A home robot builder wants to try out vision and navigation programs around the house. They need a small indoor robot, steered by driving its two main wheels at different speeds, that carries a camera and a computer able to run ordinary desktop software. Screen, network and USB sockets must stay within reach, as the programs are written on the robot itself.

It runs on hard floors, thin carpet and short ramps, in dry rooms. One person carries it between rooms with one hand, and tips it to any angle on the bench to work underneath. It must be possible to stop the wheels while the computer keeps running, and to charge the robot without taking anything out. It is kept in a square cupboard compartment.

One is to be built. The builder has a home workshop and can call on local jobbing shops for wood, metal, sheet and plastics work, printing and casting, and on hardware, model and electronics dealers. Repairs should need only hand tools.

| Target | Value |
|---|---|
| Yearly volume | 1 |
| Space when ready to drive | within 240 x 240 mm in plan, 420 mm high |
| Mass | 5 kg at most |
| Lifting load at the handhold | 45 N |
| Supply | 12 V, 30 W on average |
| Running time | 2 hours |
| Speed on the level | at least 0.6 m/s |
| Ramp, up and down | 1 in 12 |
| Turning right round | in a passage 450 mm wide |
| Camera | at least 250 mm above the floor when level; set by hand from level to 45 degrees down |
| Parts and materials | 500 euros at most |

## Design

**What has to be carried**

The computer and its energy decide the size. A laptop is too wide for a 240 mm square, and a microcontroller won't run desktop software. A 120 x 120 mm mainboard at 15 W will, with a 2.5 inch hard drive beside it.

Thirty watts for two hours is 60 Wh. A 12 V, 5 Ah lead battery holds just that on its label, and gives less at this current. The 7 Ah size holds 84 Wh; if four fifths comes out, that is 67 Wh, or 2.2 hours. It weighs about 2.4 kg, half the robot. Lithium would be much lighter, but the pack and its charger would take too much of 500 euros. The battery must be sealed, because the robot gets tipped over.

Laid flat on one deck, the boards, the drive and the 151 x 65 mm battery would fit in 240 mm square, but the camera and handhold would still need a mast. Two stacked decks would hold everything, but need posts, a second panel, and still a mast for the camera and handhold. I stand one panel across the middle of one deck instead. The battery goes in front and the electronics behind, with the mainboard's sockets facing up. The top of the panel carries the camera and the handle.

Both panels are 5 mm plywood, routed and drilled: cheap for one robot, light, and insulating under bare boards. The deck is 203 mm square. The upright is 178 wide and 203 high, which leaves 12.5 mm at each side for cables to pass round it. Everything else I make comes from stock bar, angle, channel, pipe or sheet, so there is no tooling to pay for.

**Three points on the floor**

Two drive wheels and one caster always sit on an uneven floor. With a second caster and a stiff deck, a drive wheel could be left hanging. The axle is 61 mm ahead of the deck's middle, under the battery, and the caster swivels 82.5 mm behind the middle. Turning about the axle, the far rear corner sweeps a circle of 2 x √(162.5² + 101.5²) = 383 mm.

On 76 mm tyres, 0.6 m/s needs 151 rpm. A hobby servo at 60 rpm would give 0.24 m/s. I buy 12 V gearmotors with 30:1 spur gears and 200 rpm, which give 0.8 m/s unloaded. On a 1 in 12 ramp, gravity pulls with 44 / 12 = 3.7 N. Rated torque, 0.18 N m a wheel, pushes with 2 x 0.18 / 0.038 = 9.5 N.

The motors lie in line under the deck, each on a piece of 50.8 mm aluminium angle. The angle can't hold the shaft more than 41 mm down: 3 mm lower, the 12.5 mm boss hole would leave only 0.5 mm of edge. A 3 mm plastic shim on top of each bracket widens the gap between tyre and deck from 3 to 6 mm.

The wheel hangs on the motor's 6 mm shaft. About 17 N stands on each tyre, 23 mm out from the front bush: 390 N mm on 21 mm³, or 18 MPa. An outboard bearing would need another bracket outside the tyre, so I order motors rated for 50 N across the shaft instead.

The tyre is a model aircraft tyre. Its centre is two like aluminium halves, screwed nose to nose on a threaded steel hub so that they lock like two nuts. A single screwed-on wheel could work loose on reversing. At these numbers turning is the obvious process.

The bought caster is only 46 mm high under a deck at 82. Four M4 rods make up the difference, and their nuts level the deck.

**Keeping the caster down**

With the axle forward, braking or a hard start in reverse lifts the caster. I estimate the centre of gravity at 40 mm behind the axle and 124 mm up, so it lifts at about 44 x 40 / 124 = 14 N at the tyres. Unlimited, the motors stall at 0.65 N m each, or 34 N together. The driver therefore limits each channel. Driving forward presses the caster down, so there it is set to 0.9 A, which gives 0.27 N m a wheel and helps at a carpet's edge. In reverse that would push with 14.2 N in all, right at the edge, so the limit there is 0.7 A: 2 x 0.205 / 0.038 = 10.8 N, and slower starts. Normal commands are ramped over 0.4 s, which is 0.2 g or 9 N. Braking is limited to 0.4 A, as gear friction adds to it. A blocked motor is cut off after 2 s.

**Lifting it by the top**

The handle is one length of 20 x 14 x 1.5 mm aluminium channel, notched and folded into a hoop, with PVC pipe as the grip. It leaves 40 mm between grip and panel. With 45 N in the middle of its 174 mm span the bending moment is 1,960 N mm; on a section modulus of about 140 mm³ that is 14 MPa.

Two steel braces join upright and deck. They stand in the 13.5 mm strips between the battery's sides and the panel's edges. The battery's middle lies 32 mm in front of the upright, so I take the whole lift to hang there, 22.5 N on each brace. At the first countersunk hole, 12.7 mm out, that is 22.5 x 19.3 = 434 N mm on 8.4 mm³, or 52 MPa, under a quarter of yield. But the grip is also where a hand goes first to tip the robot back over its caster, which takes 11 to 15 N. At 15 N each corner gets 15 x 260 / 2 = 1,950 N mm, and up to 18.3 / 31 of that reaches the first screw hole. Braces 2 mm thick would do for lifting, but here they would see 1,150 / 3.7 = 311 MPa, well past yield. So they are 3 mm thick, which makes 1,150 / 8.4 = 137 MPa. An aluminium bar on two M4 rods clamps the battery back against the upright.

**Power and wiring**

The battery feeds a 5 A fuse and then a four-way terminal strip on the front of the upright; the robot draws 3.9 A at most. Two lit toggles sit in the handle, blue for the computer and red for the motors, so red cuts off the motors alone. A diode across the motor driver's supply keeps that rail under 22 V if red is opened while rolling. The charging socket sits on its own angle bracket, wired behind the fuse. The motor driver's supply wires and the servo leads go through a grommet in the deck, and the spare USB lead folds into the 20 mm behind the mainboard.

**Building and service**

Brackets, motors, wheels, caster and motor driver go on the deck first. Then comes the upright with its small fittings, and after them the boards, which cover some of the nuts. The grip must be on the channel before the legs are folded, so it stays there for good. The battery is connected last, and comes out once its two terminals are pulled off and two nuts undone.

**Against the brief**

- Volume: met; one can be made without tooling.
- Space: met. It is about 218 mm long from the camera's lens to the trailing caster, about 208 wide over a cable loop on the left, and 377 high over the switches.
- Mass: 4.5 kg by estimate, which leaves 0.5 kg for the brakes; to be weighed with them.
- Lifting load of 45 N: met, with about 52 MPa in the braces.
- Supply: 12 V, met; the 30 W average is to be measured, with the brakes in.
- Running time: 2.2 hours by estimate, without the brakes; to be tested with them. Holding them off may take 67 / 2 - 30 = 3.5 W at most, or it falls short of 2 hours.
- Speed: met on the level at 12 V. It is 0.8 m/s unloaded, and a drag of 0.1 N m a wheel takes off 0.1 / 0.65 = 15%, which leaves 0.67. At the 10.5 V of an empty battery it is 0.70 - 0.12 = 0.58, a miss: I need a faster motor, or a measured drag under 0.08 N m.
- Ramp: met under power. Going up takes 3.7 N and 5.3 for that drag, 9 N against the 14.2 allowed forward. Going down, the braking limit alone gives about 7 N against 3.7. Stopping there with red is missed, as gear drag alone doesn't hold the robot.
- Turning: met, 383 mm.
- Camera: met. The barrel is 292 mm up when level and tilts to straight down, though at the steepest angles it looks at its own deck.
- Cost: not costed. The lead battery, plywood, stock sections and bought drive units serve it. All parts and materials, brakes included, must be priced before release.
- Sockets: met. Screen and network face up behind the panel. The mainboard's two USB sockets are taken, but two more hang on leads below.
- Charging: met; the plug goes in above the battery, with nothing taken out.
- Repairs: met with hand tools. All but the riveted handle is screwed, plugged, crimped or soldered, and the rivets need a hand drill and a hand riveter.
- Tipping on the bench: missed. The battery is sealed and clamped, but on its face the robot rests on the camera, and on its back on the mainboard's sockets. It needs guards or a cradle.

Some weak spots stay open:

- There are no brakes. With red off, gear drag is only about 2 N, so the robot may roll down a ramp. Each drive needs a brake that a spring sets when red is off; the pair must hold more than 3.7 N at the tyres and, with the drag, stay under the 14 N that lift the caster. Their room, current and cost have to be worked out.
- The caster margin is thin: 10.8 N in reverse against an estimated 14. The balance must be measured, and the limit lowered further if needed.
- A 5 mm step taken from rest needs about 0.32 N m a wheel, more than the 0.27 allowed forward or the 0.2 at 0.7 A in reverse. For a carpet edge that high, the forward limit must rise to about 1.05 A. In reverse that torque, 17 N at the two tyres together, would lift the caster, so the weight must first move back.
- It hangs about 6 degrees nose down when carried, and the webcam lead crosses the finger room. The lead must be rerouted past the end of the grip.
- The deck is 287 mm across its corners, so a round tub or bucket must be wider than that.

I haven't yet put the brakes into the model that follows. They hold up its release.

design.py (build123d, millimetres) builds the pieces and their assembly, and ends with product, the parts list, where each made piece names the folder of its shop programs. Its other words: bodies: what moves as one, the first standing still; joins: how the copies of a body hold; joints: a tree, each at 0 in the pose drawn; holds_by: the pair that keeps a setting, or hand, or load; flexible: thin and springy; couples: gears, screws, belts and cables; rolls: how it runs on the floor; cables: drawn only; order: each copy with the way it comes from, and how far; show: about six seconds of the product at work; set: formed after fitting; along: threaded on before the wire is fixed; in_place: wound, tied or threaded where it sits; yearly: how many are made in a year; spec: the ratings, loads, sizes and flows of such a product; drives: what moves each axis; unit: two parts of one bought reducer or screw. Part 1 of 3:

FILE: design.py
"""A differential drive robot on a plywood chassis, with a Nano-ITX PC and a webcam.

z is up, +x is the rear, -y the robot's left; the front face of the upright is x = 0.
"""
import math

from build123d import *


# Chassis
PLY = 5
DECK = 203
DECK_Z = 82  # underside above the floor
TOP = DECK_Z + PLY
UPRIGHT_W, UPRIGHT_H = 178, 203
M3_CLEAR, M4_CLEAR = 3.4, 4.5
M3_HEAD, M4_HEAD = (5.6, 1.65), (7.5, 2.2)  # DIN 965 countersunk heads: across, high
M3_SINK, M4_SINK = 6.3, 8.4  # countersinks that take them flush
M3_NUT_H, M4_NUT_H, WASHER_T = 2.4, 3.2, 1
CABLE_HOLE, CABLE_HOLE_AT = 12, (33, 45)
GROMMET_BORE, GROMMET_D, GROMMET_BARB, GROMMET_LIP = 8, 16, 13.5, 2

BRACE_LEG, BRACE_W, BRACE_T, BRACE_R = 38, 12.7, 3, 3
BRACE_Y = 82.5
BRACE_HOLES = (12.7, 31)  # from the corner, on both legs
BRACE_SINK = 7.1

# Drive
AXLE_X, WHEEL_D, WHEEL_W, TRACK = -61, 76, 29, 174
AXLE_Z = WHEEL_D / 2
ANGLE, ANGLE_T = 50.8, 3.2  # 2 x 2 x 1/8 inch angle, cut 2 inches long
BRACKET_Y = 61.5  # outer face
SHIM_T = 3
BRACKET_Z = DECK_Z - SHIM_T
BRACKET_HOLES = [(x, y) for x in (-18.5, 18.5) for y in (12.5, 43.5)]  # along the leg, in from the corner
SHAFT_DROP = BRACKET_Z - AXLE_Z
BOSS_HOLE = 12.5

GEARBOX_D, GEARBOX_L, GEARBOX_PLATE = 37, 16, 1.6
CAN_D, CAN_L, END_CAP_L = 33, 20, 3.4
SHAFT_OFF, SHAFT_D, SHAFT_FLAT, SHAFT_L, FLAT_L = 7, 6, 5.5, 21, 12  # face of a 37 mm gearmotor
BOSS_D, BOSS_H, MOTOR_RING, MOTOR_THREAD_L = 12, 6, 31, 3
MOTOR_SCREWS = [(MOTOR_RING / 2 * math.cos(math.radians(a)), SHAFT_OFF + MOTOR_RING / 2 * math.sin(math.radians(a))) for a in (90, 210, 330)]
CAN_FRONT = -GEARBOX_L - GEARBOX_PLATE
CAN_BACK = CAN_FRONT - CAN_L
MOTOR_BACK = CAN_BACK - END_CAP_L
LUG_X, LUG_L = 12, 6
MODULE, GEAR_FACE, GEAR_PIN = 0.4, 2.6, 2
STAGES = [(12, 30), (12, 30), (15, 30), (15, 36)]  # pinion and wheel from the motor on, 30 to 1
GEAR_ROOM = (-GEARBOX_L, -4)  # between the gearbox's plates
GEAR_LEVELS = [GEAR_ROOM[0] + 0.3 + 2.9 * k for k in range(4)]
THIRD_GEAR_ANGLE, POST_RING, POST_ANGLE = 20, 30, 63
SHAFT_TAIL, TAIL_BUSH = 4, (5.5, 3)  # the shaft's rear journal, and its bush across and long
CAP_KEY, CAP_KEY_ANGLE = (3, 2.5), 135  # wide and long

STALL_TORQUE, STALL_AMPS, IDLE_AMPS, RATED_TORQUE, WHEEL_RPM = 0.65, 2, 0.1, 0.18, 200  # the gearmotor at 12 V, N m and A
DRIVE_AMPS, REVERSE_AMPS, BRAKE_AMPS = 0.9, 0.7, 0.4  # limits of each channel; the gears' friction adds to the braking
RAMP_S, STALL_S = 0.4, 2  # between rest and full speed; at the limit before a channel cuts off
PEAK_TORQUE = round(STALL_TORQUE * (DRIVE_AMPS - IDLE_AMPS) / (STALL_AMPS - IDLE_AMPS), 2)

HUB_AF, HUB_HEAD, HUB_THREAD, HUB_PITCH = 28.6, 12, 19.05, 25.4 / 16  # 3/4-16 UNF bolt
HUB_FACE_D = 27  # inside the head's bevel
HUB_RELIEF_D, HUB_RELIEF_W, HUB_TIP = 16.8, 3.5, 1.2
HUB_BORE_L, HUB_PILOT, HUB_PILOT_L, HUB_LEAD_IN = 16, 5.8, 17, 0.5
SET_SCREW_AT, SET_SCREW_L = 5.5, 10
RIM_D, RIM_W, RIM_T, RIM_EDGE = 32, 20, 2, 0.5  # the width is that of both halves
RIM_SEAT, RIM_NOSE, RIM_CONE = 27, 24, 3  # a cone leads the tyre onto its seat
RIM_DISH, RIM_DISH_D = 1.2, (28, 25.5)
RIM_PIN, RIM_PIN_L, RIM_PIN_AT = 2, 3, 11.5  # two holes for a pin spanner
HUB_L = HUB_HEAD + RIM_W - 0.5
HUB_Y = TRACK / 2 - RIM_W / 2 - HUB_HEAD
TYRE_BORE, TYRE_LIP, TYRE_NIP = 25, 31, 0.3
TYRE_GROOVES = (-9, -6.2, -3.2, 0, 3.2, 6.2, 9)

# Caster
CASTER_X, CASTER_Z, CASTER_PLATE_T = 82.5, 46, 1.5
CASTER_PITCH = (25, 35)
CASTER_RODS = [(CASTER_X + a * CASTER_PITCH[0] / 2, b * CASTER_PITCH[1] / 2) for a in (-1, 1) for b in (-1, 1)]
CASTER_ROD_L = 51
CASTER_D, CASTER_W, CASTER_TRAIL, CASTER_PIN = 34, 17, 16, 5
FORK_GAP, FORK_T, RACE_D, BALL_D, KINGPIN = 21, 1.5, 21, 3, 7

# Battery and clamp
BATTERY = (65, 151, 94)  # 12 V 7 Ah block
BATTERY_CASE_H, BATTERY_SKIRT_H, BATTERY_WALL = 77, 8, 2
BATTERY_TABS = [(-17, 64), (17, 64)]  # plus, minus
TAB = (4.8, 0.8, 7)  # push-on tab 4.8 x 0.8
CLAMP_Y, CLAMP_H, CLAMP_ROD_L = 78.5, 49, 90
BAR_L, BAR_W, BAR_T = 176, 19, 3.2

# Handle; its origin is the middle of the web's top face
CHANNEL_W, CHANNEL_H, CHANNEL_T = 20, 14, 1.5
HANDLE_W, HANDLE_RISE, HANDLE_R = 174, 65.5, 4  # a fold this tight wants the T4 temper
HANDLE_Z = TOP + UPRIGHT_H + HANDLE_RISE
KNEE, FORK_FOOT = 39.5, 13  # where the web ends; the length that lies on the wood
LAP_FROM, LAP_TO, LAP = 60, 71, 1.55  # the top flanges spring out over the legs'
RIVET_Y, RIVET_DROP, RIVET_HOLE = 78, 9, 3.3
FORK_SCREW_Y, FORK_SCREW_DROP = 80, 7
SWITCH_Y, SWITCH_HOLE = 62, 12.2
GRIP_D, GRIP_BORE, GRIP_L, GRIP_EDGE = 33.4, 26.6, 95, 0.5  # 1 inch schedule 40 pipe
GRIP_DROP = math.sqrt(GRIP_BORE ** 2 - CHANNEL_W ** 2) / 2
SWITCH_BODY, SWITCH_BUSH, SWITCH_NUT_D, SWITCH_NUT_H = (14, 23, 17), 12, 17.5, 5
LEVER_PIVOT, LEVER_L, LEVER_LEAN, LEVER_TAIL = 3, 19, 13, 9
LEVER_W = 10  # passes the 10.9 core of the M12 x 1 nut
SWITCH_TAB_PITCH, PUSH_ON_L = 6.8, 25
PINCH = 0.06  # by which a sprung contact is narrower than what it grips

# Webcam
CAMERA_X, CAMERA_Z, CAMERA_D, CAMERA_L, CAMERA_WALL = -76, 282, 44, 48, 2
CAMERA_CAP_D, LENS_D, LENS_REACH = 33, 18, 26
CAMERA_TILT, CAMERA_TILT_MOST = 40, 90  # below level
CAMERA_FOOT, CAMERA_RIB_Y, CAMERA_RIB_W = (24, 32, 7), 10, 3
BUTTON, BUTTON_DROP = (11, 3), 1
KNUCKLE_OFF, KNUCKLE_D, KNUCKLE_W, TRUNNION_D, TRUNNION_L = 16, 16, 12, 6, 4  # the tilt hinge, behind the barrel's axis
SOCKET_D, SOCKET_FACE, SOCKET_FLOOR = 10, 9, -0.5  # the tripod socket, from the hinge
BOLT_D, BOLT_L, BOLT_HOLE = 6.35, 64, 6.6  # 1/4-20 tripod thread

# PC; in its own frame x runs to the robot's right, y up, and z out of the board
PCB_T = 1.6
PC, PC_Y, PC_Z, PC_STANDOFF = 120, -13.5, 178.5, 20  # Nano-ITX
PC_HOLES = [(-56, 56), (-56, -56), (56, -56), (54, 27)]  # the last also takes the heat sink's tab
SINK_BASE, SINK_TOP = (6, 9), 37.7
FIN_FIRST, FIN_PITCH, FIN_T = 15, 5.5, 1
FIN_STARTS = [-60] * 6 + [-24] * 2 + [-20] * 5  # the left end of each fin
SINK_CUTS, SINK_CUT_W = (-10.8, -4.7, 1.4, 7.4, 24, 29.6, 35.4), 2
SINK_HOLES = (-20, 19)
FAN, FAN_T, FAN_PITCH, FAN_BORE, FAN_HUB, FAN_AT = 40, 10, 32, 37.4, 21, (28.3, -2)
FAN_SCREWS = [(FAN_AT[0] + a * FAN_PITCH / 2, FAN_AT[1] + b * FAN_PITCH / 2) for a in (-1, 1) for b in (-1, 1)]
FAN_SEAT, FAN_RECESS = SINK_TOP - FAN_T, 2.4
LAN_X, USB_LEVELS = -35.5, (8, 17)
VGA_X, VGA_LEVEL, JACK_PITCH, JACK_LEVEL = -2, 28.7, 12.7, 9
VIDEO_X, RCA_LEVEL = 27.5, 23
POWER_AT, HEADER_AT, IDE_AT, JUMPER_AT = (49.3, 51.5), (-55.5, 43.5), (-28.5, -55.5), (-57, -34)
SOCKET_H = 8  # power socket, over the board's underside

# Hard drive, 2.5 inch, and the small boards
DRIVE, DRIVE_AT, DRIVE_STANDOFF = (70, 100, 12.5), (61.5, -44.5), 8
DRIVE_HOLES = [(x, y) for x in (-30.85, 30.85) for y in (36, -40.6)]  # SFF-8201, 61.7 x 76.6
DRIVE_SCREW_GAP = 1.6  # two old rail screws are run home in its side and clamp nothing
DRIVE_PLUG = (6, 2)  # off the middle, and above the underside
STANDOFF_AF, SHORT_STANDOFF = 5.5, 12
SERVO, SERVO_AT = (46, 58), (72, 70)
SERVO_HOLES = [(-19, -25), (19, 25), (19, -25)]  # the last stays empty
SERVO_BANKS, SERVO_FIRST = (-16, 15), 13
DRIVER = (50, 66)
DRIVER_HOLES = [(x, y) for x in (-20.5, 20.5) for y in (-28.5, 28.5)]
DRIVER_MOTORS, DRIVER_SUPPLY, DRIVER_INPUTS = [(-19, 13), (-19, -13)], (0, -27), [(20, -9), (20, -15)]
CLAMP_DIODE_D, CLAMP_DIODE_L, CLAMP_DIODE_OFF, TERMINAL_PITCH = 5.2, 9, 7, 5
CONVERTER, CONVERTER_AT = (42, 52), (76, 181)
ATX_AT, ATX, ATX_PITCH = (0, 10), (42, 14, 26), 4.2  # ATX 20-way socket, with pins 11 to 20 under the latch
CONVERTER_HOLES = [(x, ATX_AT[1] + y) for x in (-16, 6) for y in (-11.5, 11.5)]  # close above and below the socket
STRIP_AT, STRIP_PITCH, STRIP_W, STRIP_H, STRIP_BLOCK_H, STRIP_WIRE_H = (59.5, 246), 10, 19, 15.5, 7.4, 3.9
FUSE_AT, FUSE_AMPS = (25, 212), 5

# Charging socket and cable clips on the front of the upright; their nuts lie behind the boards
CHARGE_AT = (-24, 212)  # the bracket's outer face, and the socket's height
CHARGE_ANGLE, CHARGE_ANGLE_T, CHARGE_ANGLE_L = 30, 2, 25
CHARGE_HOLE, CHARGE_OUT, CHARGE_SCREWS = 16.2, 17, (11, 24)  # from the corner
GX_THREAD, GX_BORE, GX_FRONT, GX_BACK, GX_FLANGE, GX_NUT = 16, 13.2, 11.5, 7.5, (19, 2.5), (18, 2)  # GX16 panel socket
GX_PITCH, GX_CUP, GX_SEAT, GX_KEY = 7.6, 4.5, (-6.5, 1), 2.2
CLIP_D, CLIP_W, CLIP_T, CLIP_HOLE, CLIP_SCREW, CLIP_END = 4, 10, 1.2, 4.4, 10, 15
CLIP_STACK, CLIP_WASHER = 2 * CLIP_T + 0.2, (4.3, 9, 0.8)
SWITCH_CLIPS_Y, SWITCH_CLIPS_Z, MOTOR_CLIP_AT = (-40, 20), 188, (84, 191)  # where the wires lie
TIE_AT, TIE_WAY, TIE_D = (43, 73, 231), (-16, 13, 3), 8  # round the PC's harness

# Holes of the two panels: (x, y) in the deck, (y, height over the deck) in the upright
BRACKET_BOLTS = [(AXLE_X + x, side * (BRACKET_Y - y)) for side in (-1, 1) for x, y in BRACKET_HOLES]
BRACE_BOLTS = [(-at, side * BRACE_Y) for side in (-1, 1) for at in BRACE_HOLES]
DRIVE_POSTS = [(DRIVE_AT[0] + x, DRIVE_AT[1] + y) for x, y in DRIVE_HOLES]
DRIVE_BOLTS = DRIVE_POSTS[:2] + DRIVE_POSTS[3:]  # the post over the caster's plate only stands on the deck
SERVO_POSTS = [(SERVO_AT[0] + x, SERVO_AT[1] + y) for x, y in SERVO_HOLES[:2]]
UPRIGHT_BOLTS = [(side * BRACE_Y, at) for side in (-1, 1) for at in BRACE_HOLES]
CLAMP_RODS = [(side * CLAMP_Y, CLAMP_H) for side in (-1, 1)]
PC_POSTS = [(PC_Y + x, PC_Z + y - TOP) for x, y in PC_HOLES]
CONVERTER_POSTS = [(CONVERTER_AT[0] + x, CONVERTER_AT[1] + y - TOP) for x, y in CONVERTER_HOLES]
FORK_BOLTS = [(side * FORK_SCREW_Y, UPRIGHT_H - FORK_SCREW_DROP) for side in (-1, 1)]
STRIP_BOLTS = [(STRIP_AT[0], STRIP_AT[1] + k * STRIP_PITCH - TOP) for k in (-1, 1)]
FUSE_BOLT = (FUSE_AT[0], FUSE_AT[1] - TOP)
CHARGE_BOLTS = [(CHARGE_AT[0] + y, CHARGE_AT[1] - TOP) for y in CHARGE_SCREWS]
CLIP_BOLTS = [*[(y, SWITCH_CLIPS_Z + CLIP_SCREW - TOP) for y in SWITCH_CLIPS_Y], (MOTOR_CLIP_AT[0] - CLIP_SCREW, MOTOR_CLIP_AT[1] - TOP)]
CAMERA_BOLT = (0, CAMERA_Z - TOP)

CUT = Mode.SUBTRACT
UP, DOWN, FRONT, REAR, LEFT, RIGHT = (0, 0, 1), (0, 0, -1), (-1, 0, 0), (1, 0, 0), (0, -1, 0), (0, 1, 0)


def span(middle, size):
    return middle - size / 2, middle + size / 2


def block(x, y, z, mode=Mode.ADD):
    """A box between the given (from, to) pairs, in the part that is being built."""
    with Locations((sum(x) / 2, sum(y) / 2, sum(z) / 2)):
        Box(abs(x[1] - x[0]), abs(y[1] - y[0]), abs(z[1] - z[0]), mode=mode)


def rod(d, a, b, mode=Mode.ADD):
    """A cylinder from point a to point b."""
    a, b = Vector(a), Vector(b)
    with Locations(Plane((a + b) / 2, z_dir=b - a).location):
        Cylinder(d / 2, (b - a).length, mode=mode)


def disc(d, z, at=(0, 0), mode=Mode.ADD):
    rod(d, (*at, z[0]), (*at, z[1]), mode)


def outline(points, plane=Plane.XZ):
    with BuildSketch(plane) as sketch:
        Polygon(*points, align=None)
    return sketch.sketch


def hexagon(af, plane=Plane.XY):
    with BuildSketch(plane) as sketch:
        RegularPolygon(af / 2, 6, major_radius=False, rotation=30)
    return sketch.sketch


def rounded(w, h, r, plane=Plane.XY):
    with BuildSketch(plane) as sketch:
        RectangleRounded(w, h, r)
    return sketch.sketch


def polar(r, degrees, about=(0, 0)):
    return about[0] + r * math.cos(math.radians(degrees)), about[1] + r * math.sin(math.radians(degrees))


def aim(at, way, across=None):
    """The place of a piece whose z axis points along way."""
    return Plane(at, x_dir=across, z_dir=way).location


# ---------------------------------------------------------------- made pieces

def make_deck():
    with BuildPart() as deck:
        with BuildSketch():
            Rectangle(DECK, DECK)
        extrude(amount=PLY)
        with Locations(Plane.XY.offset(PLY)):
            with Locations(*BRACKET_BOLTS):
                CounterSinkHole(M4_CLEAR / 2, M4_SINK / 2, counter_sink_angle=90)
            with Locations(*DRIVER_HOLES):
                CounterSinkHole(M3_CLEAR / 2, M3_SINK / 2, counter_sink_angle=90)
            with Locations(*BRACE_BOLTS, *CASTER_RODS):
                Hole(M4_CLEAR / 2)
            with Locations(*DRIVE_BOLTS, *SERVO_POSTS):
                Hole(M3_CLEAR / 2)
            with Locations(CABLE_HOLE_AT):
                Hole(CABLE_HOLE / 2)
    return deck.part


def seen_from_front(*holes):
    return [(-y, height) for y, height in holes]


def make_upright():
    """Lies on its rear face; y is the height over the deck, and x runs to the robot's left."""
    with BuildPart() as upright:
        with BuildSketch():
            Rectangle(UPRIGHT_W, UPRIGHT_H, align=(Align.CENTER, Align.MIN))
        extrude(amount=PLY)
        with Locations(Plane.XY.offset(PLY)):
            with Locations(*seen_from_front(*PC_POSTS, *CONVERTER_POSTS)):  # flush, as the battery bears here
                CounterSinkHole(M3_CLEAR / 2, M3_SINK / 2, counter_sink_angle=90)
            with Locations(*seen_from_front(*UPRIGHT_BOLTS, *CLAMP_RODS, *CLIP_BOLTS)):
                Hole(M4_CLEAR / 2)
            with Locations(*seen_from_front(*FORK_BOLTS, *STRIP_BOLTS, FUSE_BOLT, *CHARGE_BOLTS)):
                Hole(M3_CLEAR / 2)
            with Locations(*seen_from_front(CAMERA_BOLT)):
                Hole(BOLT_HOLE / 2)
    return upright.part


def make_corner_brace():
    """The outer corner is the origin; the legs run along -x and +z."""
    with BuildPart() as brace:
        with BuildSketch(Plane.XZ) as section:
            Polygon((0, 0), (0, BRACE_LEG), (-BRACE_T, BRACE_LEG), (-BRACE_T, BRACE_T), (-BRACE_LEG, BRACE_T), (-BRACE_LEG, 0), align=None)
            fillet(section.vertices().sort_by_distance((0, 0))[0], BRACE_R + BRACE_T)
            fillet(section.vertices().sort_by_distance((-BRACE_T, BRACE_T))[0], BRACE_R)
        extrude(amount=BRACE_W / 2, both=True)
        for at in BRACE_HOLES:
            with Locations(aim((-at, 0, BRACE_T), UP), aim((-BRACE_T, 0, at), FRONT)):
                CounterSinkHole(M4_CLEAR / 2, BRACE_SINK / 2, 2 * BRACE_T, 90)
    return brace.part


def make_motor_bracket():
    """The outer corner lies along x; the deck's leg runs along +y, the motor's along +z."""
    with BuildPart() as bracket:
        with BuildSketch(Plane.YZ):
            Polygon((0, 0), (ANGLE, 0), (ANGLE, ANGLE_T), (ANGLE_T, ANGLE_T), (ANGLE_T, ANGLE), (0, ANGLE), align=None)
        extrude(amount=ANGLE / 2, both=True)
        with Locations(*BRACKET_HOLES):
            Hole(M4_CLEAR / 2, 2 * ANGLE_T)
        with Locations(aim((0, 0, SHAFT_DROP), LEFT, FRONT)):
            Hole(BOSS_HOLE / 2, 2 * ANGLE_T)
            with Locations(*MOTOR_SCREWS):
                CounterSinkHole(M3_CLEAR / 2, M3_SINK / 2, 2 * ANGLE_T, 90)
    return bracket.part


def make_bracket_shim():
    # Packs the bracket down so that the tyre clears the deck
    with BuildPart() as shim:
        with BuildSketch():
            Rectangle(ANGLE, ANGLE, align=(Align.CENTER, Align.MIN))
            with Locations(*BRACKET_HOLES):
                Circle(M4_CLEAR / 2, mode=CUT)
        extrude(amount=SHIM_T)
    return shim.part


HUB_CORNER = HUB_AF / 2 + 2.5  # a radius just outside the hexagon's corners
HUB_BEVEL = (HUB_CORNER - HUB_FACE_D / 2) * math.tan(math.radians(30))


def make_wheel_hub():
    """A hexagon bolt bored for the motor shaft; the head's face is z = 0."""
    relief_end = HUB_HEAD + HUB_RELIEF_W
    point = HUB_PILOT / 2 / math.tan(math.radians(59))
    with BuildPart() as hub:
        extrude(hexagon(HUB_AF), HUB_L)
        with BuildSketch(Plane.XZ):
            Polygon((0, 0), (HUB_FACE_D / 2, 0), (HUB_CORNER, HUB_BEVEL), (HUB_CORNER, HUB_HEAD),
                    (HUB_RELIEF_D / 2, HUB_HEAD), (HUB_RELIEF_D / 2, relief_end), (HUB_THREAD / 2, relief_end),
                    (HUB_THREAD / 2, HUB_L - HUB_TIP), (HUB_THREAD / 2 - HUB_TIP, HUB_L), (0, HUB_L), align=None)
        revolve(axis=Axis.Z, mode=Mode.INTERSECT)
        with BuildSketch(Plane.XZ):  # reamed 6 H7
            Polygon((0, 0), (SHAFT_D / 2 + HUB_LEAD_IN, 0), (SHAFT_D / 2, HUB_LEAD_IN), (SHAFT_D / 2, HUB_BORE_L), (HUB_PILOT / 2, HUB_BORE_L),
                    (HUB_PILOT / 2, HUB_PILOT_L), (0, HUB_PILOT_L + point), align=None)
        revolve(axis=Axis.Z, mode=CUT)
        rod(4, (0, 0, SET_SCREW_AT), (-HUB_AF, 0, SET_SCREW_AT), CUT)  # M4
    return hub.part


def make_wheel_centre():
    """One of two like halves that screw onto the hub nose to nose, lock each other and nip the tyre; the nose is z = 0."""
    face, bore = RIM_W / 2, HUB_THREAD / 2
    with BuildPart() as centre:
        with BuildSketch(Plane.XZ):
            Polygon((bore, 0), (RIM_NOSE / 2, 0), (RIM_SEAT / 2, RIM_CONE), (RIM_SEAT / 2, face - RIM_T), (RIM_D / 2, face - RIM_T), (RIM_D / 2, face),
                    (RIM_DISH_D[0] / 2, face), (RIM_DISH_D[1] / 2, face - RIM_DISH), (bore, face - RIM_DISH), align=None)
        revolve(axis=Axis.Z)
        chamfer(centre.edges().group_by(Axis.Z)[-1].sort_by(SortBy.RADIUS)[-1], RIM_EDGE)
        with Locations((0, 0, face - RIM_DISH)):
            with PolarLocations(RIM_PIN_AT, 2):
                Hole(RIM_PIN / 2, RIM_PIN_L)
    return centre.part


def make_clamp_bar():
    with BuildPart() as bar:
        with BuildSketch():
            Rectangle(BAR_L, BAR_W)
            with GridLocations(2 * CLAMP_Y, 0, 2, 1):
                Circle(M4_CLEAR / 2, mode=CUT)
        extrude(amount=BAR_T)
    return bar.part


HANDLE_TOP = HANDLE_W / 2 - HANDLE_R  # half of the straight top
HANDLE_BEND = math.pi / 2 * (HANDLE_R - CHANNEL_T / 2)
CHANNEL_IN = CHANNEL_W / 2 - CHANNEL_T
TINE_SLANT = math.hypot(HANDLE_RISE - KNEE, CHANNEL_IN - PLY / 2)
# Along the straight channel, from its middle
FLAT_LEG = HANDLE_TOP + HANDLE_BEND
FLAT_KNEE = FLAT_LEG + KNEE - HANDLE_R
FLAT_END = FLAT_KNEE + TINE_SLANT + FORK_FOOT
FLAT_HOLES = [(RIVET_Y, RIVET_DROP, RIVET_HOLE), (FLAT_LEG + RIVET_DROP - HANDLE_R, HANDLE_W / 2 - RIVET_Y, RIVET_HOLE),
              (FLAT_KNEE + TINE_SLANT + FORK_SCREW_DROP, HANDLE_W / 2 - FORK_SCREW_Y, M3_CLEAR)]  # along, below the web, diameter


def handle_blank():
    """The notched and drilled channel before the grip goes on and the legs are folded."""
    with BuildPart() as blank:
        block(span(0, CHANNEL_W), (-FLAT_END, FLAT_END), (-CHANNEL_H, 0))
        block((-CHANNEL_IN, CHANNEL_IN), (-FLAT_END, FLAT_END), (-CHANNEL_H, -CHANNEL_T), CUT)
        for side in (-1, 1):
            block(span(0, CHANNEL_W), (side * HANDLE_TOP, side * FLAT_LEG), (-CHANNEL_H, -CHANNEL_T), CUT)
            block((-CHANNEL_IN, CHANNEL_IN), (side * FLAT_KNEE, side * FLAT_END), (-CHANNEL_T, 0), CUT)
            disc(SWITCH_HOLE, (-CHANNEL_T, 0), (0, side * SWITCH_Y), CUT)
            for along, drop, d in FLAT_HOLES:
                rod(d, (-CHANNEL_W, side * along, -drop), (CHANNEL_W, side * along, -drop), CUT)
    return blank.part


def make_handle_frame():
    out, end, foot = CHANNEL_W / 2, HANDLE_W / 2, -HANDLE_RISE - FORK_FOOT

    def flange(y, lap):
        corners = [(CHANNEL_IN, -CHANNEL_T), (CHANNEL_IN + lap, 0.2 - HANDLE_R), (CHANNEL_IN + lap, -CHANNEL_H), (out + lap, -CHANNEL_H),
                   (out + lap, 0.2 - HANDLE_R), (out, -CHANNEL_T)]
        return Face(Wire.make_polygon([(x, y, z) for x, z in corners]))

    with BuildPart() as frame:
        with BuildSketch(Plane.YZ) as web:
            Polygon((0, 0), (0, -CHANNEL_T), (end - CHANNEL_T, -CHANNEL_T), (end - CHANNEL_T, -KNEE), (end, -KNEE), (end, 0), align=None)
            fillet(web.vertices().sort_by_distance((end, 0))[0], HANDLE_R)
            fillet(web.vertices().sort_by_distance((end - CHANNEL_T, -CHANNEL_T))[0], HANDLE_R - CHANNEL_T)
        extrude(amount=out, dir=REAR)
        loft([flange(0, 0), flange(LAP_FROM, 0), flange(LAP_TO, LAP), flange(HANDLE_TOP, LAP)], ruled=True)
        with BuildSketch(Plane.XZ.offset(-end)) as tine:  # the leg's flange, pinched in to the plywood
            Polygon((CHANNEL_IN, -HANDLE_R), (CHANNEL_IN, -KNEE), (PLY / 2, -HANDLE_RISE), (PLY / 2, foot),
                    (PLY / 2 + CHANNEL_T, foot), (PLY / 2 + CHANNEL_T, -HANDLE_RISE), (out, -KNEE), (out, -HANDLE_R), align=None)
            fillet(tine.vertices().group_by(Axis.Y)[1], HANDLE_R)
        extrude(amount=CHANNEL_H, dir=LEFT)
        mirror(about=Plane.YZ)
        disc(SWITCH_HOLE, (-CHANNEL_T, 0), (0, SWITCH_Y), CUT)
        for y, z, d in ((RIVET_Y, -RIVET_DROP, RIVET_HOLE), (FORK_SCREW_Y, -HANDLE_RISE - FORK_SCREW_DROP, M3_CLEAR)):
            rod(d, (-CHANNEL_W, y, z), (CHANNEL_W, y, z), CUT)
        mirror(about=Plane.XZ)
    return frame.part


def make_grip():
    with BuildPart() as grip:
        with BuildSketch():
            Circle(GRIP_D / 2)
            Circle(GRIP_BORE / 2, mode=CUT)
        extrude(amount=GRIP_L / 2, both=True)
        chamfer(grip.edges().filter_by(GeomType.CIRCLE).group_by(SortBy.RADIUS)[-1], GRIP_EDGE)
    return grip.part


def make_socket_bracket():
    # Holds the charging socket; the corner lies along x, the upright's leg runs along +y and the socket's along +z
    leg, wall = CHARGE_ANGLE, CHARGE_ANGLE_T
    with BuildPart() as bracket:
        with BuildSketch(Plane.YZ):
            Polygon((0, 0), (leg, 0), (leg, wall), (wall, wall), (wall, leg), (0, leg), align=None)
        extrude(amount=CHARGE_ANGLE_L / 2, both=True)
        with Locations(*[(0, y, wall) for y in CHARGE_SCREWS]):
            Hole(M3_CLEAR / 2, wall)
        with Locations(aim((0, 0, CHARGE_OUT), LEFT)):
            Hole(CHARGE_HOLE / 2, wall)
    return bracket.part


# ---------------------------------------------------------------- fasteners

def cross_recess(z, across):
    for turn in (0, 90):
        slot = outline([(-across / 2, z), (-across / 8, z - across / 2.2), (across / 8, z - across / 2.2), (across / 2, z)], Plane.XZ.rotated((0, 0, turn)))
        extrude(slot, across / 9, both=True, mode=CUT)


def make_countersunk_screw(d, length):
    across, high = {3: M3_HEAD, 4: M4_HEAD}[d]
    with BuildPart() as screw:
        revolve(outline([(0, 0), (0, -length), (d / 2 - 0.4, -length), (d / 2, 0.4 - length), (d / 2, -high), (across / 2, (across - d) / 2 - high),
                         (across / 2, 0)]), Axis.Z)
        cross_recess(0, 1.1 * d)
    return screw.part


def make_pan_screw(length, d=3):
    """ISO 7045."""
    across, high, edge = {3: (5.6, 2.4, 1.3), 4: (8, 3.1, 1.7)}[d]
    with BuildPart() as screw:
        disc(across, (0, high))
        fillet(screw.edges().group_by(Axis.Z)[-1], edge)
        disc(d, (-length, 0))
        chamfer(screw.edges().group_by(Axis.Z)[0], 0.12 * d)
        cross_recess(high, d)
    return screw.part


def make_nut(d, af, high):
    with BuildPart() as nut:
        extrude(hexagon(af), high)
        bevel = min(0.07 * af, 0.3 * high)
        revolve(outline([(d / 2, 0), (0.48 * af, 0), (0.6 * af, bevel), (0.6 * af, high - bevel), (0.48 * af, high), (d / 2, high)]), Axis.Z,
                mode=Mode.INTERSECT)
    return nut.part


def make_washer(bore, across, thick):
    with BuildPart() as washer:
        disc(across, (0, thick))
        disc(bore, (0, thick), mode=CUT)
    return washer.part


def make_threaded_rod(length):
    with BuildPart() as stud:
        disc(4, (-length, 0))
        chamfer(stud.edges().filter_by(GeomType.CIRCLE), 0.45)
    return stud.part


def make_set_screw():
    # Bears on the flat of the motor shaft
    with BuildPart() as screw:
        disc(4, (-SET_SCREW_L, 0))
        chamfer(screw.edges().group_by(Axis.Z)[0], 0.5)
        extrude(hexagon(2), -2.5, mode=CUT)
    return screw.part


def make_camera_bolt():
    with BuildPart() as bolt:
        with BuildSketch(Plane.XZ):
            with BuildLine():
                Polyline((0, 4.2), (0, -BOLT_L), (BOLT_D / 2 - 0.6, -BOLT_L), (BOLT_D / 2, 0.6 - BOLT_L), (BOLT_D / 2, 0), (6, 0), (6, 0.6))
                RadiusArc((6, 0.6), (0, 4.2), -6.8)
            make_face()
        revolve(axis=Axis.Z)
        block((-7, 7), span(0, 1.6), (1.8, 5), CUT)
    return bolt.part


def make_standoff(length):
    with BuildPart() as standoff:
        extrude(hexagon(STANDOFF_AF), length)
        disc(3, (0, length), mode=CUT)
    return standoff.part


def make_drive_standoff():
    # Male-female, with its stud up
    with BuildPart() as standoff:
        extrude(hexagon(STANDOFF_AF), DRIVE_STANDOFF)
        disc(3, (0, 6), mode=CUT)
        disc(3, (DRIVE_STANDOFF, DRIVE_STANDOFF + 3))
    return standoff.part


def make_blind_rivet():
    """As set, with its end swollen behind the two flanges and the mandrel broken off."""
    back = -CHANNEL_T - LAP
    with BuildPart() as rivet:
        with BuildSketch(Plane.XZ):
            with BuildLine():
                Polyline((1, 1.3), (1, 0.3), (0, 0.3), (0, back - 3.5), (1.5, back - 3.5), (2.3, back - 1.3), (2.3, back), (1.6, back), (1.6, 0), (3.1, 0),
                         (3.1, 0.45))
                ThreePointArc((3.1, 0.45), (2.1, 1.04), (1, 1.3))
            make_face()
        revolve(axis=Axis.Z)
    return rivet.part


# ---------------------------------------------------------------- gearmotor
# The gearbox's face is z = 0, the shaft is the z axis, and the motor's middle lies SHAFT_OFF along +y.

MOTOR_AXIS = (0, SHAFT_OFF)
CENTRES = [MODULE * (pinion + wheel) / 2 for pinion, wheel in STAGES]
RATIOS = [wheel / pinion for pinion, wheel in STAGES]


def gear_axes():
    """Rotor, three compound gears and output shaft: where each stands, and how it is turned to mesh."""
    first, third = polar(CENTRES[0], 90, MOTOR_AXIS), polar(CENTRES[3], THIRD_GEAR_ANGLE)
    apart = math.dist(first, third)
    toward = math.degrees(math.atan2(third[1] - first[1], third[0] - first[0]))
    second = polar(CENTRES[1], toward + math.degrees(math.acos((CENTRES[1] ** 2 + apart ** 2 - CENTRES[2] ** 2) / (2 * CENTRES[1] * apart))), first)
    places, turns = [MOTOR_AXIS, first, second, third, (0, 0)], [0]
    for k in (3, 2, 1, 0):
        pinion, wheel = STAGES[k]
        line = math.degrees(math.atan2(places[k][1] - places[k + 1][1], places[k][0] - places[k + 1][0]))
        turns.insert(0, line + 180 - (180 - wheel * (line - turns[0])) / pinion)
    return [Location((*at, 0), turn) for at, turn in zip(places, turns)]


GEAR_AXES = gear_axes()


def spur(teeth, z):
    """Outline of a 20 degree involute gear, with a tooth on +x."""
    pitch = MODULE * teeth / 2
    base, tip, root = pitch * math.cos(math.radians(20)), pitch + 0.9 * MODULE, pitch - 1.25 * MODULE

    def involute(r):
        angle = math.acos(min(base / r, 1))
        return math.degrees(math.tan(angle) - angle)

    def half(r):
        return 0.9 * 90 / teeth + involute(pitch) - involute(r)

    flank = [(root, half(root)), (pitch - 0.4 * MODULE, half(pitch - 0.4 * MODULE)), (pitch + 0.25 * MODULE, half(pitch + 0.25 * MODULE)), (tip, half(tip))]
    tooth = [(r, -a) for r, a in flank] + flank[::-1]
    return outline([polar(r, a + 360 * k / teeth) for k in range(teeth) for r, a in tooth], Plane.XY.offset(z))


def make_gearbox_cover():
    with BuildPart() as cover:
        disc(GEARBOX_D, (-GEARBOX_L, 0), MOTOR_AXIS)
        chamfer(cover.edges().group_by(Axis.Z)[-1], 0.5)
        disc(GEARBOX_D, span(-2, 0.3), MOTOR_AXIS, CUT)  # seam behind the face
        disc(GEARBOX_D - 0.6, span(-2, 0.3), MOTOR_AXIS)
        disc(GEARBOX_D - 2, (-GEARBOX_L, -MOTOR_THREAD_L), MOTOR_AXIS, CUT)
        disc(BOSS_D, (-MOTOR_THREAD_L, 0), mode=CUT)
        for at in MOTOR_SCREWS:
            disc(3, (-MOTOR_THREAD_L, 0), at, CUT)
        for side in (-1, 1):  # tabs that key it to the base plate
            block((side * 17.5, side * 18.3), span(SHAFT_OFF + 5, 5), (CAN_FRONT, 1 - GEARBOX_L))
        disc(GEARBOX_D, (CAN_FRONT, 0), MOTOR_AXIS, Mode.INTERSECT)
    return cover.part


def make_gearbox_frame():
    # Base plate and front plate on three posts, with the gears' pins and the housing of the bush
    with BuildPart() as frame:
        disc(GEARBOX_D, (CAN_FRONT, GEAR_ROOM[0]), MOTOR_AXIS)
        disc(GEARBOX_D - 2, (GEAR_ROOM[1], -MOTOR_THREAD_L), MOTOR_AXIS)
        disc(BOSS_D, (-MOTOR_THREAD_L, BOSS_H))
        for k in range(3):
            disc(2.6, GEAR_ROOM, polar(POST_RING / 2, POST_ANGLE + 120 * k, MOTOR_AXIS))
        for axis in GEAR_AXES[1:4]:
            disc(GEAR_PIN - 0.04, GEAR_ROOM, (axis.position.X, axis.position.Y))
        disc(8, (GEAR_ROOM[1], BOSS_H), mode=CUT)
        disc(TAIL_BUSH[0], (CAN_FRONT, GEAR_ROOM[0]), mode=CUT)
        disc(7, (CAN_FRONT, GEAR_ROOM[0]), MOTOR_AXIS, CUT)
        for at in MOTOR_SCREWS:
            disc(3.4, (GEAR_ROOM[1], -MOTOR_THREAD_L), at, CUT)
        for side in (-1, 1):
            block((side * 17.5, side * 19), span(SHAFT_OFF + 5, 5), (CAN_FRONT, GEAR_ROOM[0]), CUT)
    return frame.part


def make_motor_bushes():
    # Two sintered bushes each for the output shaft and the rotor
    with BuildPart() as bushes:
        for outside, bore, z, at in ((8, SHAFT_D + 0.02, (GEAR_ROOM[1], BOSS_H - 0.7), (0, 0)),
                                     (TAIL_BUSH[0], SHAFT_TAIL + 0.02, (CAN_FRONT, CAN_FRONT + TAIL_BUSH[1]), (0, 0)),
                                     (5, 2.04, (CAN_FRONT - 2, GEAR_ROOM[0]), MOTOR_AXIS), (5, 2.04, (MOTOR_BACK - 1, MOTOR_BACK + 1), MOTOR_AXIS)):
            disc(outside, z, at)
            disc(bore, z, at, CUT)
    return bushes.part


def make_output_shaft():
    # A 6 mm D-shaft with the last wheel of the train between its two journals
    with BuildPart() as shaft:
        disc(SHAFT_D - 0.02, (GEAR_LEVELS[3], SHAFT_L))
        chamfer(shaft.edges().group_by(Axis.Z)[-1], 0.5)
        block((-SHAFT_D, SHAFT_D / 2 - SHAFT_FLAT), span(0, SHAFT_D), (SHAFT_L - FLAT_L, SHAFT_L), CUT)
        extrude(spur(STAGES[3][1], GEAR_LEVELS[3]), GEAR_FACE, dir=UP)
        disc(7.5, (GEAR_LEVELS[3], GEAR_ROOM[1] - 0.1))
        disc(7.5, (BOSS_H - 0.6, BOSS_H))  # retaining ring
        disc(SHAFT_TAIL - 0.02, (CAN_FRONT + 0.2, GEAR_LEVELS[3]))
    return shaft.part


def make_compound_gear(stage):
    # The wheel of one stage and the pinion of the next, on a sleeve
    with BuildPart() as gear:
        disc(GEAR_PIN + 1.2, (GEAR_ROOM[0] + 0.1, GEAR_ROOM[1] - 0.1))
        extrude(spur(STAGES[stage][1], GEAR_LEVELS[stage]), GEAR_FACE, dir=UP)
        extrude(spur(STAGES[stage + 1][0], GEAR_LEVELS[stage] + GEAR_FACE), GEAR_LEVELS[1] - GEAR_LEVELS[0], dir=UP)
        disc(GEAR_PIN, GEAR_ROOM, mode=CUT)
    return gear.part


# The motor's own pieces are built about its own axis.
STACK = (CAN_FRONT - 14, CAN_FRONT - 5)
ROTOR_D = 22


def cap_key(mode):
    """The end cap's tongue, which lies in a notch of the can."""
    with BuildSketch(Plane.XY.offset(CAN_BACK)) as key:
        Circle(CAN_D / 2)
        Circle(CAN_D / 2 - 1, mode=CUT)
        Rectangle(CAN_D, CAP_KEY[0], rotation=CAP_KEY_ANGLE, align=(Align.MIN, Align.CENTER), mode=Mode.INTERSECT)
    extrude(key.sketch, CAP_KEY[1], dir=UP, mode=mode)


def make_motor_can():
    with BuildPart() as can:
        disc(CAN_D, (CAN_BACK, CAN_FRONT))
        fillet(can.edges().group_by(Axis.Z)[-1], 1.2)
        disc(CAN_D - 2, (CAN_BACK, CAN_FRONT - 1), mode=CUT)
        disc(7, (CAN_FRONT, GEAR_ROOM[0]))
        disc(5, (CAN_FRONT - 1, GEAR_ROOM[0]), mode=CUT)
        cap_key(CUT)
    return can.part


def make_motor_magnets():
    # Two ferrite shells
    with BuildPart() as magnets:
        z = (STACK[0] - 2, STACK[1] + 2)
        disc(CAN_D - 2, z)
        disc(ROTOR_D + 1, z, mode=CUT)
        block(span(0, CAN_D), span(0, 8), z, CUT)
    return magnets.part


def make_motor_end_cap():
    with BuildPart() as cap:
        disc(CAN_D, (MOTOR_BACK, CAN_BACK))
        fillet(cap.edges().group_by(Axis.Z)[0], 0.8)
        disc(9, (MOTOR_BACK - 1.8, MOTOR_BACK))
        disc(CAN_D - 4, (MOTOR_BACK + 1, CAN_BACK), mode=CUT)
        disc(5, (MOTOR_BACK - 1, MOTOR_BACK + 1), mode=CUT)
        for side in (-1, 1):
            block(span(side * LUG_X, 0.5), span(0, 3), (MOTOR_BACK, CAN_BACK), CUT)
        cap_key(Mode.ADD)
    return cap.part


def make_motor_brushes():
    # Two solder lugs; each has a leaf and a carbon inside
    with BuildPart() as brushes:
        for side in (-1, 1):
            block(span(side * LUG_X, 0.5), span(0, 3), (MOTOR_BACK - LUG_L, CAN_BACK + 1))
            block((side * 3.03, side * LUG_X), span(0, 0.4), (CAN_BACK - 1.5, CAN_BACK + 1))
            block((side * 3.03, side * 6), span(0, 2), (CAN_BACK - 1.5, CAN_BACK + 1))
            rod(1.4, (side * LUG_X - 1, 0, MOTOR_BACK - LUG_L + 1.5), (side * LUG_X + 1, 0, MOTOR_BACK - LUG_L + 1.5), CUT)
    return brushes.part


def make_motor_rotor():
    # Three-pole stack, commutator, shaft and pinion
    with BuildPart() as rotor:
        disc(ROTOR_D, STACK)
        disc(ROTOR_D - 3, STACK, mode=CUT)
        for k in range(3):
            with Locations(Rot(0, 0, 120 * k)):
                block((0, ROTOR_D / 2 - 1), span(0, 3), STACK)
                block((-ROTOR_D, -5), span(0, 2), STACK, CUT)
        disc(6, (MOTOR_BACK + 1.1, CAN_FRONT - 2.1))
        disc(2, (MOTOR_BACK - 0.8, GEAR_LEVELS[0]))
        extrude(spur(STAGES[0][0], GEAR_LEVELS[0]), GEAR_FACE, dir=UP)
    return rotor.part


def make_motor_winding():
    # One coil on each pole
    with BuildPart() as winding:
        for k in range(3):
            with Locations(Rot(0, 0, 120 * k)):
                block((3.5, 8.3), span(0, 8), (STACK[0] - 2.5, STACK[1] + 2.5))
                block((3.5, 8.3), span(0, 3), STACK, CUT)
    return winding.part


def make_capacitor():
    """100 nF, with one lead soldered to a lug and the other to the can."""
    body, blob = Vector(*polar(CAN_D / 2 + 2, -38), CAN_BACK - 2), Vector(*polar(CAN_D / 2, -15), CAN_BACK + 4)
    bend, lug = Vector(*polar(CAN_D / 2 + 0.8, -12), MOTOR_BACK - 2), Vector(LUG_X + 0.3, 0, MOTOR_BACK - 2)
    with BuildPart() as capacitor:
        with Locations(aim(body, (*polar(1, -38), 0), UP)):
            Box(4.6, 4.6, 2.4)
        fillet(capacitor.edges(), 1)
        for a, b in ((body + (0, 0, 1), blob + (0.6, 0, 0)), (body - (0, 0, 1), bend), (bend, lug)):
            rod(0.5, a, b)
        for at, r in ((blob, 1.8), (bend, 0.4), (lug, 1.2)):
            with Locations(at):
                Sphere(r)
        disc(CAN_D, (CAN_BACK, CAN_FRONT), mode=CUT)
        block((0, LUG_X + 0.25), span(0, 4), (MOTOR_BACK - LUG_L, MOTOR_BACK), CUT)
    return capacitor.part


# ---------------------------------------------------------------- tyre and caster

def make_tyre():
    r, half, bead = WHEEL_D / 2, WHEEL_W / 2, RIM_W / 2 - RIM_T + TYRE_NIP
    shoulder = (r - 2.8, 10)
    crown = (shoulder[1] ** 2 + (r - shoulder[0]) ** 2) / (2 * (r - shoulder[0]))
    with BuildPart() as tyre:
        with BuildSketch(Plane.XZ):
            with BuildLine():
                for s in (1, -1):
                    Polyline((TYRE_BORE / 2, 0), (TYRE_BORE / 2, s * bead), (TYRE_LIP / 2, s * bead), (TYRE_LIP / 2, s * (bead + 0.6)))
                    Spline((TYRE_LIP / 2, s * (bead + 0.6)), (26, s * half), (shoulder[0], s * shoulder[1]), tangents=((1, s * 1.1), (1, -s * 1.6)))
                ThreePointArc(shoulder, (r, 0), (shoulder[0], -shoulder[1]))
            make_face()
            with Locations(*[(r - crown + math.sqrt(crown ** 2 - z ** 2), z) for z in TYRE_GROOVES]):
                Rectangle(1.6, 0.6, mode=CUT)
        revolve(axis=Axis.Z)
    return tyre.part


# The caster's origin is the middle of the plate's top face; the wheel trails toward -x.
CROWN = (-CASTER_PLATE_T - 2.5, -CASTER_PLATE_T - 1)
CASTER_AXLE = (-CASTER_TRAIL, CASTER_D / 2 - CASTER_Z)


def make_caster_plate():
    with BuildPart() as plate:
        extrude(rounded(CASTER_PITCH[0] + 11, CASTER_PITCH[1] + 11, 5), -CASTER_PLATE_T)
        with BuildSketch(Plane.XZ):  # pressed race and the kingpin's head
            with BuildLine():
                ThreePointArc((14.5, 0), (RACE_D / 2, 2.2), (7, 1.2))
                Polyline((7, 1.2), (6.5, 1.2), (6.5, 2.6), (5.5, 3.4), (3.8, 3.4), (3.3, 2.6), (0, 2.8), (0, 0), (14.5, 0))
            make_face()
        revolve(axis=Axis.Z)
        with Locations((0, 0, CROWN[1] + BALL_D / 2)):
            Torus(RACE_D / 2, BALL_D / 2, mode=CUT)
        disc(KINGPIN, (CROWN[0] - 0.1, 0))
        disc(KINGPIN + 5, (CROWN[0] - 1.6, CROWN[0] - 0.1))
        with GridLocations(*CASTER_PITCH, 2, 2):
            Hole(M4_CLEAR / 2)
    return plate.part


def make_caster_balls():
    # One row of loose balls
    with BuildPart() as balls:
        with Locations((0, 0, CROWN[1] + BALL_D / 2)):
            with PolarLocations(RACE_D / 2, 18):
                Sphere(BALL_D / 2 - 0.02)
    return balls.part


def make_caster_fork():
    x, z = CASTER_AXLE
    with BuildPart() as fork:
        with BuildSketch(Plane.XZ):
            Polygon((-9, CROWN[1]), (-10, -12), (x - 4.6, z + 2), (x + 3.5, z - 3.6), (7, -13), (8, CROWN[1]), align=None)
            with Locations((x, z)):
                Circle(5.1)
        extrude(amount=FORK_GAP / 2 + FORK_T, both=True)
        block((-30, 30), span(0, FORK_GAP), (-CASTER_Z, CROWN[0]), CUT)
        disc(28, CROWN)
        disc(KINGPIN + 0.1, CROWN, mode=CUT)
        rod(CASTER_PIN, (x, -FORK_GAP / 2, z), (x, FORK_GAP / 2, z))
        for side in (-1, 1):  # the riveted pin's heads
            rod(8.5, (x, side * (FORK_GAP / 2 + FORK_T), z), (x, side * (FORK_GAP / 2 + FORK_T + 1.5), z))
        flats = fork.faces().filter_by(Plane.XZ).sort_by(Axis.Y)
        fillet(flats[0].edges() + flats[-1].edges(), 1)
    return fork.part

def make_caster_wheel():
    r, half, hub, bore = CASTER_D / 2, CASTER_W / 2, FORK_GAP / 2 - 0.2, CASTER_PIN / 2 + 0.05
    with BuildPart() as wheel:
        with BuildSketch(Plane.XZ):
            with BuildLine():
                ThreePointArc((r - 1.5, half - 1), (r, 0), (r - 1.5, 1 - half))
                for s in (1, -1):
                    Polyline((r - 1.5, s * (half - 1)), (r - 2.8, s * half), (11, s * half), (10, s * (half - 1.5)), (7, s * (half - 1.5)), (5.5, s * hub),
                             (bore, s * hub), (bore, 0))
            make_face()
        revolve(axis=Axis.Z)
    return wheel.part


# ---------------------------------------------------------------- battery

CELL_PITCH = (BATTERY[1] - BATTERY_WALL) / 6
CELLS = [(k - 2.5) * CELL_PITCH for k in range(6)]


def make_battery_case():
    with BuildPart() as case:
        extrude(rounded(*BATTERY[:2], 2), BATTERY_CASE_H)
        for y in CELLS:
            block(span(0, BATTERY[0] - 2 * BATTERY_WALL), span(y, CELL_PITCH - BATTERY_WALL), (BATTERY_WALL, BATTERY_CASE_H), CUT)
    return case.part


def make_battery_lid():
    step = BATTERY_CASE_H + BATTERY_SKIRT_H
    with BuildPart() as lid:
        extrude(rounded(*BATTERY[:2], 2, Plane.XY.offset(BATTERY_CASE_H)), BATTERY_SKIRT_H)
        extrude(rounded(BATTERY[0] - 3, BATTERY[1] - 4, 2, Plane.XY.offset(step)), BATTERY[2] - step)
        fillet(lid.edges().group_by(Axis.Z)[-1], 1)
        block(span(0, BATTERY[0] - 2 * BATTERY_WALL), span(0, BATTERY[1] - 2 * BATTERY_WALL), (BATTERY_CASE_H, step - 1.5), CUT)
        for at in BATTERY_TABS:
            disc(6, (BATTERY_CASE_H, BATTERY[2]), at, CUT)
    return lid.part


def make_battery_plates():
    # Six packs of lead plates, their straps, and the two posts with their tabs
    pack, high = CELL_PITCH - BATTERY_WALL, BATTERY_CASE_H - 8
    with BuildPart() as plates:
        for k, y in enumerate(CELLS):
            with Locations(*[(0, y + (n - 3) * pack / 7, (BATTERY_WALL + high) / 2) for n in range(7)]):
                Box(BATTERY[0] - 2 * BATTERY_WALL - 1, pack / 7 - 0.7, high - BATTERY_WALL)
            for x, _ in BATTERY_TABS:
                block(span(x, 8), span(y, pack - 1), (high, high + 4))
        for x, y in BATTERY_TABS:
            disc(6, (high + 4, BATTERY[2] + 0.5), (x, y))
            block(span(x, TAB[0]), span(y, TAB[1]), (BATTERY[2], BATTERY[2] + 0.5 + TAB[2]))
    return plates.part


# ---------------------------------------------------------------- switches and wiring parts

SWITCH_BOTTOM = -CHANNEL_T - SWITCH_BODY[2]
SWITCH_TABS = (-SWITCH_TAB_PITCH, 0, SWITCH_TAB_PITCH)  # lamp return, load, supply


def make_switch_body():
    """The panel's face is z = 0."""
    lean = math.radians(LEVER_LEAN)
    with BuildPart() as body:
        block(span(0, SWITCH_BODY[0]), span(0, SWITCH_BODY[1]), (SWITCH_BOTTOM, -CHANNEL_T))
        disc(SWITCH_BUSH, (-CHANNEL_T, SWITCH_NUT_H))
        disc(SWITCH_BUSH - 1.8, (-CHANNEL_T, SWITCH_NUT_H), mode=CUT)
        block(span(0, 4), span(0, 2 * LEVER_TAIL * math.sin(lean) + 3 * math.cos(lean)), (LEVER_PIVOT - LEVER_TAIL - 1, 0), CUT)
        rod(2.06, (-5.7, 0, LEVER_PIVOT), (5.7, 0, LEVER_PIVOT), CUT)
        for y in SWITCH_TABS:
            block(span(0, TAB[0]), span(y, TAB[1]), (SWITCH_BOTTOM - TAB[2], SWITCH_BOTTOM))
    return body.part


def make_switch_nut():
    with BuildPart() as nut:
        with BuildSketch():
            Circle(SWITCH_NUT_D / 2)
            Circle(SWITCH_BUSH / 2, mode=CUT)
            with PolarLocations(SWITCH_NUT_D / 2, 40):
                Rectangle(0.7, 0.7, rotation=45, mode=CUT)
        extrude(amount=SWITCH_NUT_H)
    return nut.part


def make_switch_lever():
    """A clear paddle on a ball; it rocks about x."""
    with BuildPart() as lever:
        for z, w, t, r in ((3.2, 8.8, 8.6, 4.2), (4.6, 9.2, 8, 3.9), (6.5, 9.5, 6, 2.9), (10, LEVER_W, 4.2, 2), (14, LEVER_W, 3.8, 1.6),
                           (LEVER_L - 2, LEVER_W, 3.5, 1.5), (LEVER_L - 0.7, LEVER_W - 1, 3.2, 1.4), (LEVER_L, LEVER_W - 3, 2.2, 1)):
            with BuildSketch(Plane.XY.offset(z)):
                RectangleRounded(w, t, r)
        loft(ruled=True)
        Sphere(4.95)
        rod(2, (-5.6, 0, 0), (5.6, 0, 0))
        block(span(0, 3), span(0, 3), (-LEVER_TAIL, 0))
    return lever.part


def make_push_on():
    """Insulated receptacle; its mouth is z = 0."""
    with BuildPart() as terminal:
        loft([rounded(w, t, r, Plane.XY.offset(z))
              for z, w, t, r in ((0, 7, 5, 1.5), (11, 7, 5, 1.5), (14, 4.4, 4.2, 2), (17, 5.9, 5.8, 2.8), (PUSH_ON_L, 5.9, 5.8, 2.8))], ruled=True)
        block(span(0, TAB[0]), span(0, TAB[1] - PINCH), (0, TAB[2] + 0.5), CUT)
        disc(3, (PUSH_ON_L - 6, PUSH_ON_L), mode=CUT)
    return terminal.part


STRIP_POLES = [(k - 1.5) * STRIP_PITCH for k in range(4)]  # battery plus, ground, motors, PC
STRIP_SCREWS = [(x, y) for x in STRIP_POLES for y in (-4.8, 4.8)]


def make_terminal_strip():
    # Four poles, on the front of the upright
    with BuildPart() as strip:
        block(span(0, 4 * STRIP_PITCH - 3), span(0, 5.6), (0, 2.5))
        for x in STRIP_POLES:
            block(span(x, STRIP_PITCH - 1), span(0, STRIP_W), (0, STRIP_BLOCK_H))
        for at in STRIP_SCREWS:
            disc(6.9, (0, STRIP_H), at)
            disc(4.8, (STRIP_WIRE_H, STRIP_H), at, CUT)
        for x in STRIP_POLES:
            rod(5.4, (x, -STRIP_W, STRIP_WIRE_H), (x, STRIP_W, STRIP_WIRE_H), CUT)
        with GridLocations(STRIP_PITCH, 0, 3, 1):
            Hole(3.2 / 2)
    return strip.part


def make_terminal_strip_tubes():
    with BuildPart() as tubes:
        for x in STRIP_POLES:
            rod(5.4, (x, 2 - STRIP_W / 2, STRIP_WIRE_H), (x, STRIP_W / 2 - 2, STRIP_WIRE_H))
        for x, y in STRIP_SCREWS:
            disc(4.7, (STRIP_WIRE_H, STRIP_H - 3), (x, y))
            block(span(x, 5), span(y, 0.8), (STRIP_H - 4, STRIP_H), CUT)
        for x in STRIP_POLES:
            rod(3.5, (x, -STRIP_W, STRIP_WIRE_H), (x, STRIP_W, STRIP_WIRE_H), CUT)
    return tubes.part


def make_fuse_holder():
    # In-line holder with its blade fuse under a cap, and a fixing tab
    with BuildPart() as holder:
        block(span(0, 26), (-24, -7), (0, 11))
        fillet(holder.edges(), 2)
        block(span(0, 10), (-9, 5), (0, 2))
        disc(M3_CLEAR, (0, 2), mode=CUT)
    return holder.part


GX_CONTACTS = [(side * GX_PITCH / 2, 0) for side in (1, -1)]  # plus, ground


def make_charging_socket():
    # The flange bears on the bracket at z = 0, and the charger's plug comes from +z
    with BuildPart() as shell:
        disc(GX_THREAD, (-GX_BACK, GX_FRONT))
        chamfer(shell.edges().group_by(Axis.Z)[-1], 0.4)
        disc(GX_FLANGE[0], (-GX_FLANGE[1], 0))
        disc(GX_BORE, (GX_SEAT[1], GX_FRONT), mode=CUT)
        disc(GX_BORE + 1, GX_SEAT, mode=CUT)  # the insert's seat, behind a shoulder and under a rolled lip
        disc(GX_BORE - 1, (-GX_BACK, GX_SEAT[0]), mode=CUT)
        block(span(0, GX_KEY), (GX_BORE / 2 - 1, GX_THREAD / 2 - 0.5), GX_SEAT)
    return shell.part


def make_charging_insert():
    # Shrouds the live contacts; its groove keys it to the shell and to the plug
    with BuildPart() as insert:
        disc(GX_BORE + 1, GX_SEAT)
        disc(GX_BORE - 2, (-GX_BACK, GX_FRONT))
        block(span(0, GX_KEY), (GX_BORE / 2 - 1, GX_BORE), GX_SEAT, CUT)
        block(span(0, GX_KEY), (GX_BORE / 2 - GX_KEY, GX_BORE), (GX_SEAT[1], GX_FRONT), CUT)
        for at in GX_CONTACTS:
            disc(2.8, (-GX_BACK, GX_FRONT), at, CUT)
    return insert.part


def make_charging_contacts():
    # Two sleeves for 2 mm pins, with their solder cups
    with BuildPart() as contacts:
        for at in GX_CONTACTS:
            disc(2.8, (-GX_BACK - GX_CUP, GX_FRONT - 2), at)
            disc(2, (GX_SEAT[1], GX_FRONT), at, CUT)
            disc(1.8, (-GX_BACK - GX_CUP, -GX_BACK - 0.5), at, CUT)
    return contacts.part


def make_cable_clip():
    # A nylon P-clip on z = 0; the wires run along y, and the screw is at +x
    r, bend, upper = (CLIP_D + CLIP_T) / 2, 1 + CLIP_T / 2, CLIP_STACK - CLIP_T / 2
    middle = r + CLIP_T / 2
    fall = math.degrees(math.asin((middle - upper - bend) / (r + bend)))
    knee = polar(r + bend, fall)[0]
    with BuildPart() as clip:
        with BuildLine(Plane.XZ) as path:
            Line((CLIP_END, CLIP_T / 2), (0, CLIP_T / 2))
            CenterArc((0, middle), r, -90, -270 - fall)
            CenterArc((knee, upper + bend), bend, 180 - fall, 90 + fall)
            Line((knee, upper), (CLIP_END, upper))
        with BuildSketch(Plane((CLIP_END, 0, CLIP_T / 2), RIGHT, FRONT)):
            Rectangle(CLIP_W, CLIP_T)
        sweep(path=path.line)
        disc(CLIP_HOLE, (0, CLIP_STACK), (CLIP_SCREW, 0), CUT)
        fillet(clip.edges().filter_by(Axis.Z).group_by(Axis.X)[-1], 0.4 * CLIP_W)
    return clip.part


def make_grommet():
    # Lines the deck's cable hole; it is pushed in from above until its coned lip springs out
    bore, hole = GROMMET_BORE / 2, CABLE_HOLE / 2
    with BuildPart() as grommet:
        with BuildSketch(Plane.XZ) as section:
            Polygon((bore, -GROMMET_LIP), (hole - 0.5, -GROMMET_LIP), (GROMMET_BARB / 2, 0), (hole, 0), (hole, PLY), (GROMMET_D / 2, PLY),
                    (GROMMET_D / 2, PLY + GROMMET_LIP), (bore, PLY + GROMMET_LIP), align=None)
            fillet(section.vertices().group_by(Axis.Y)[-1] + section.vertices().group_by(Axis.Y)[0].sort_by(Axis.X)[:1], 0.4 * GROMMET_LIP)
        revolve(axis=Axis.Z)
    return grommet.part
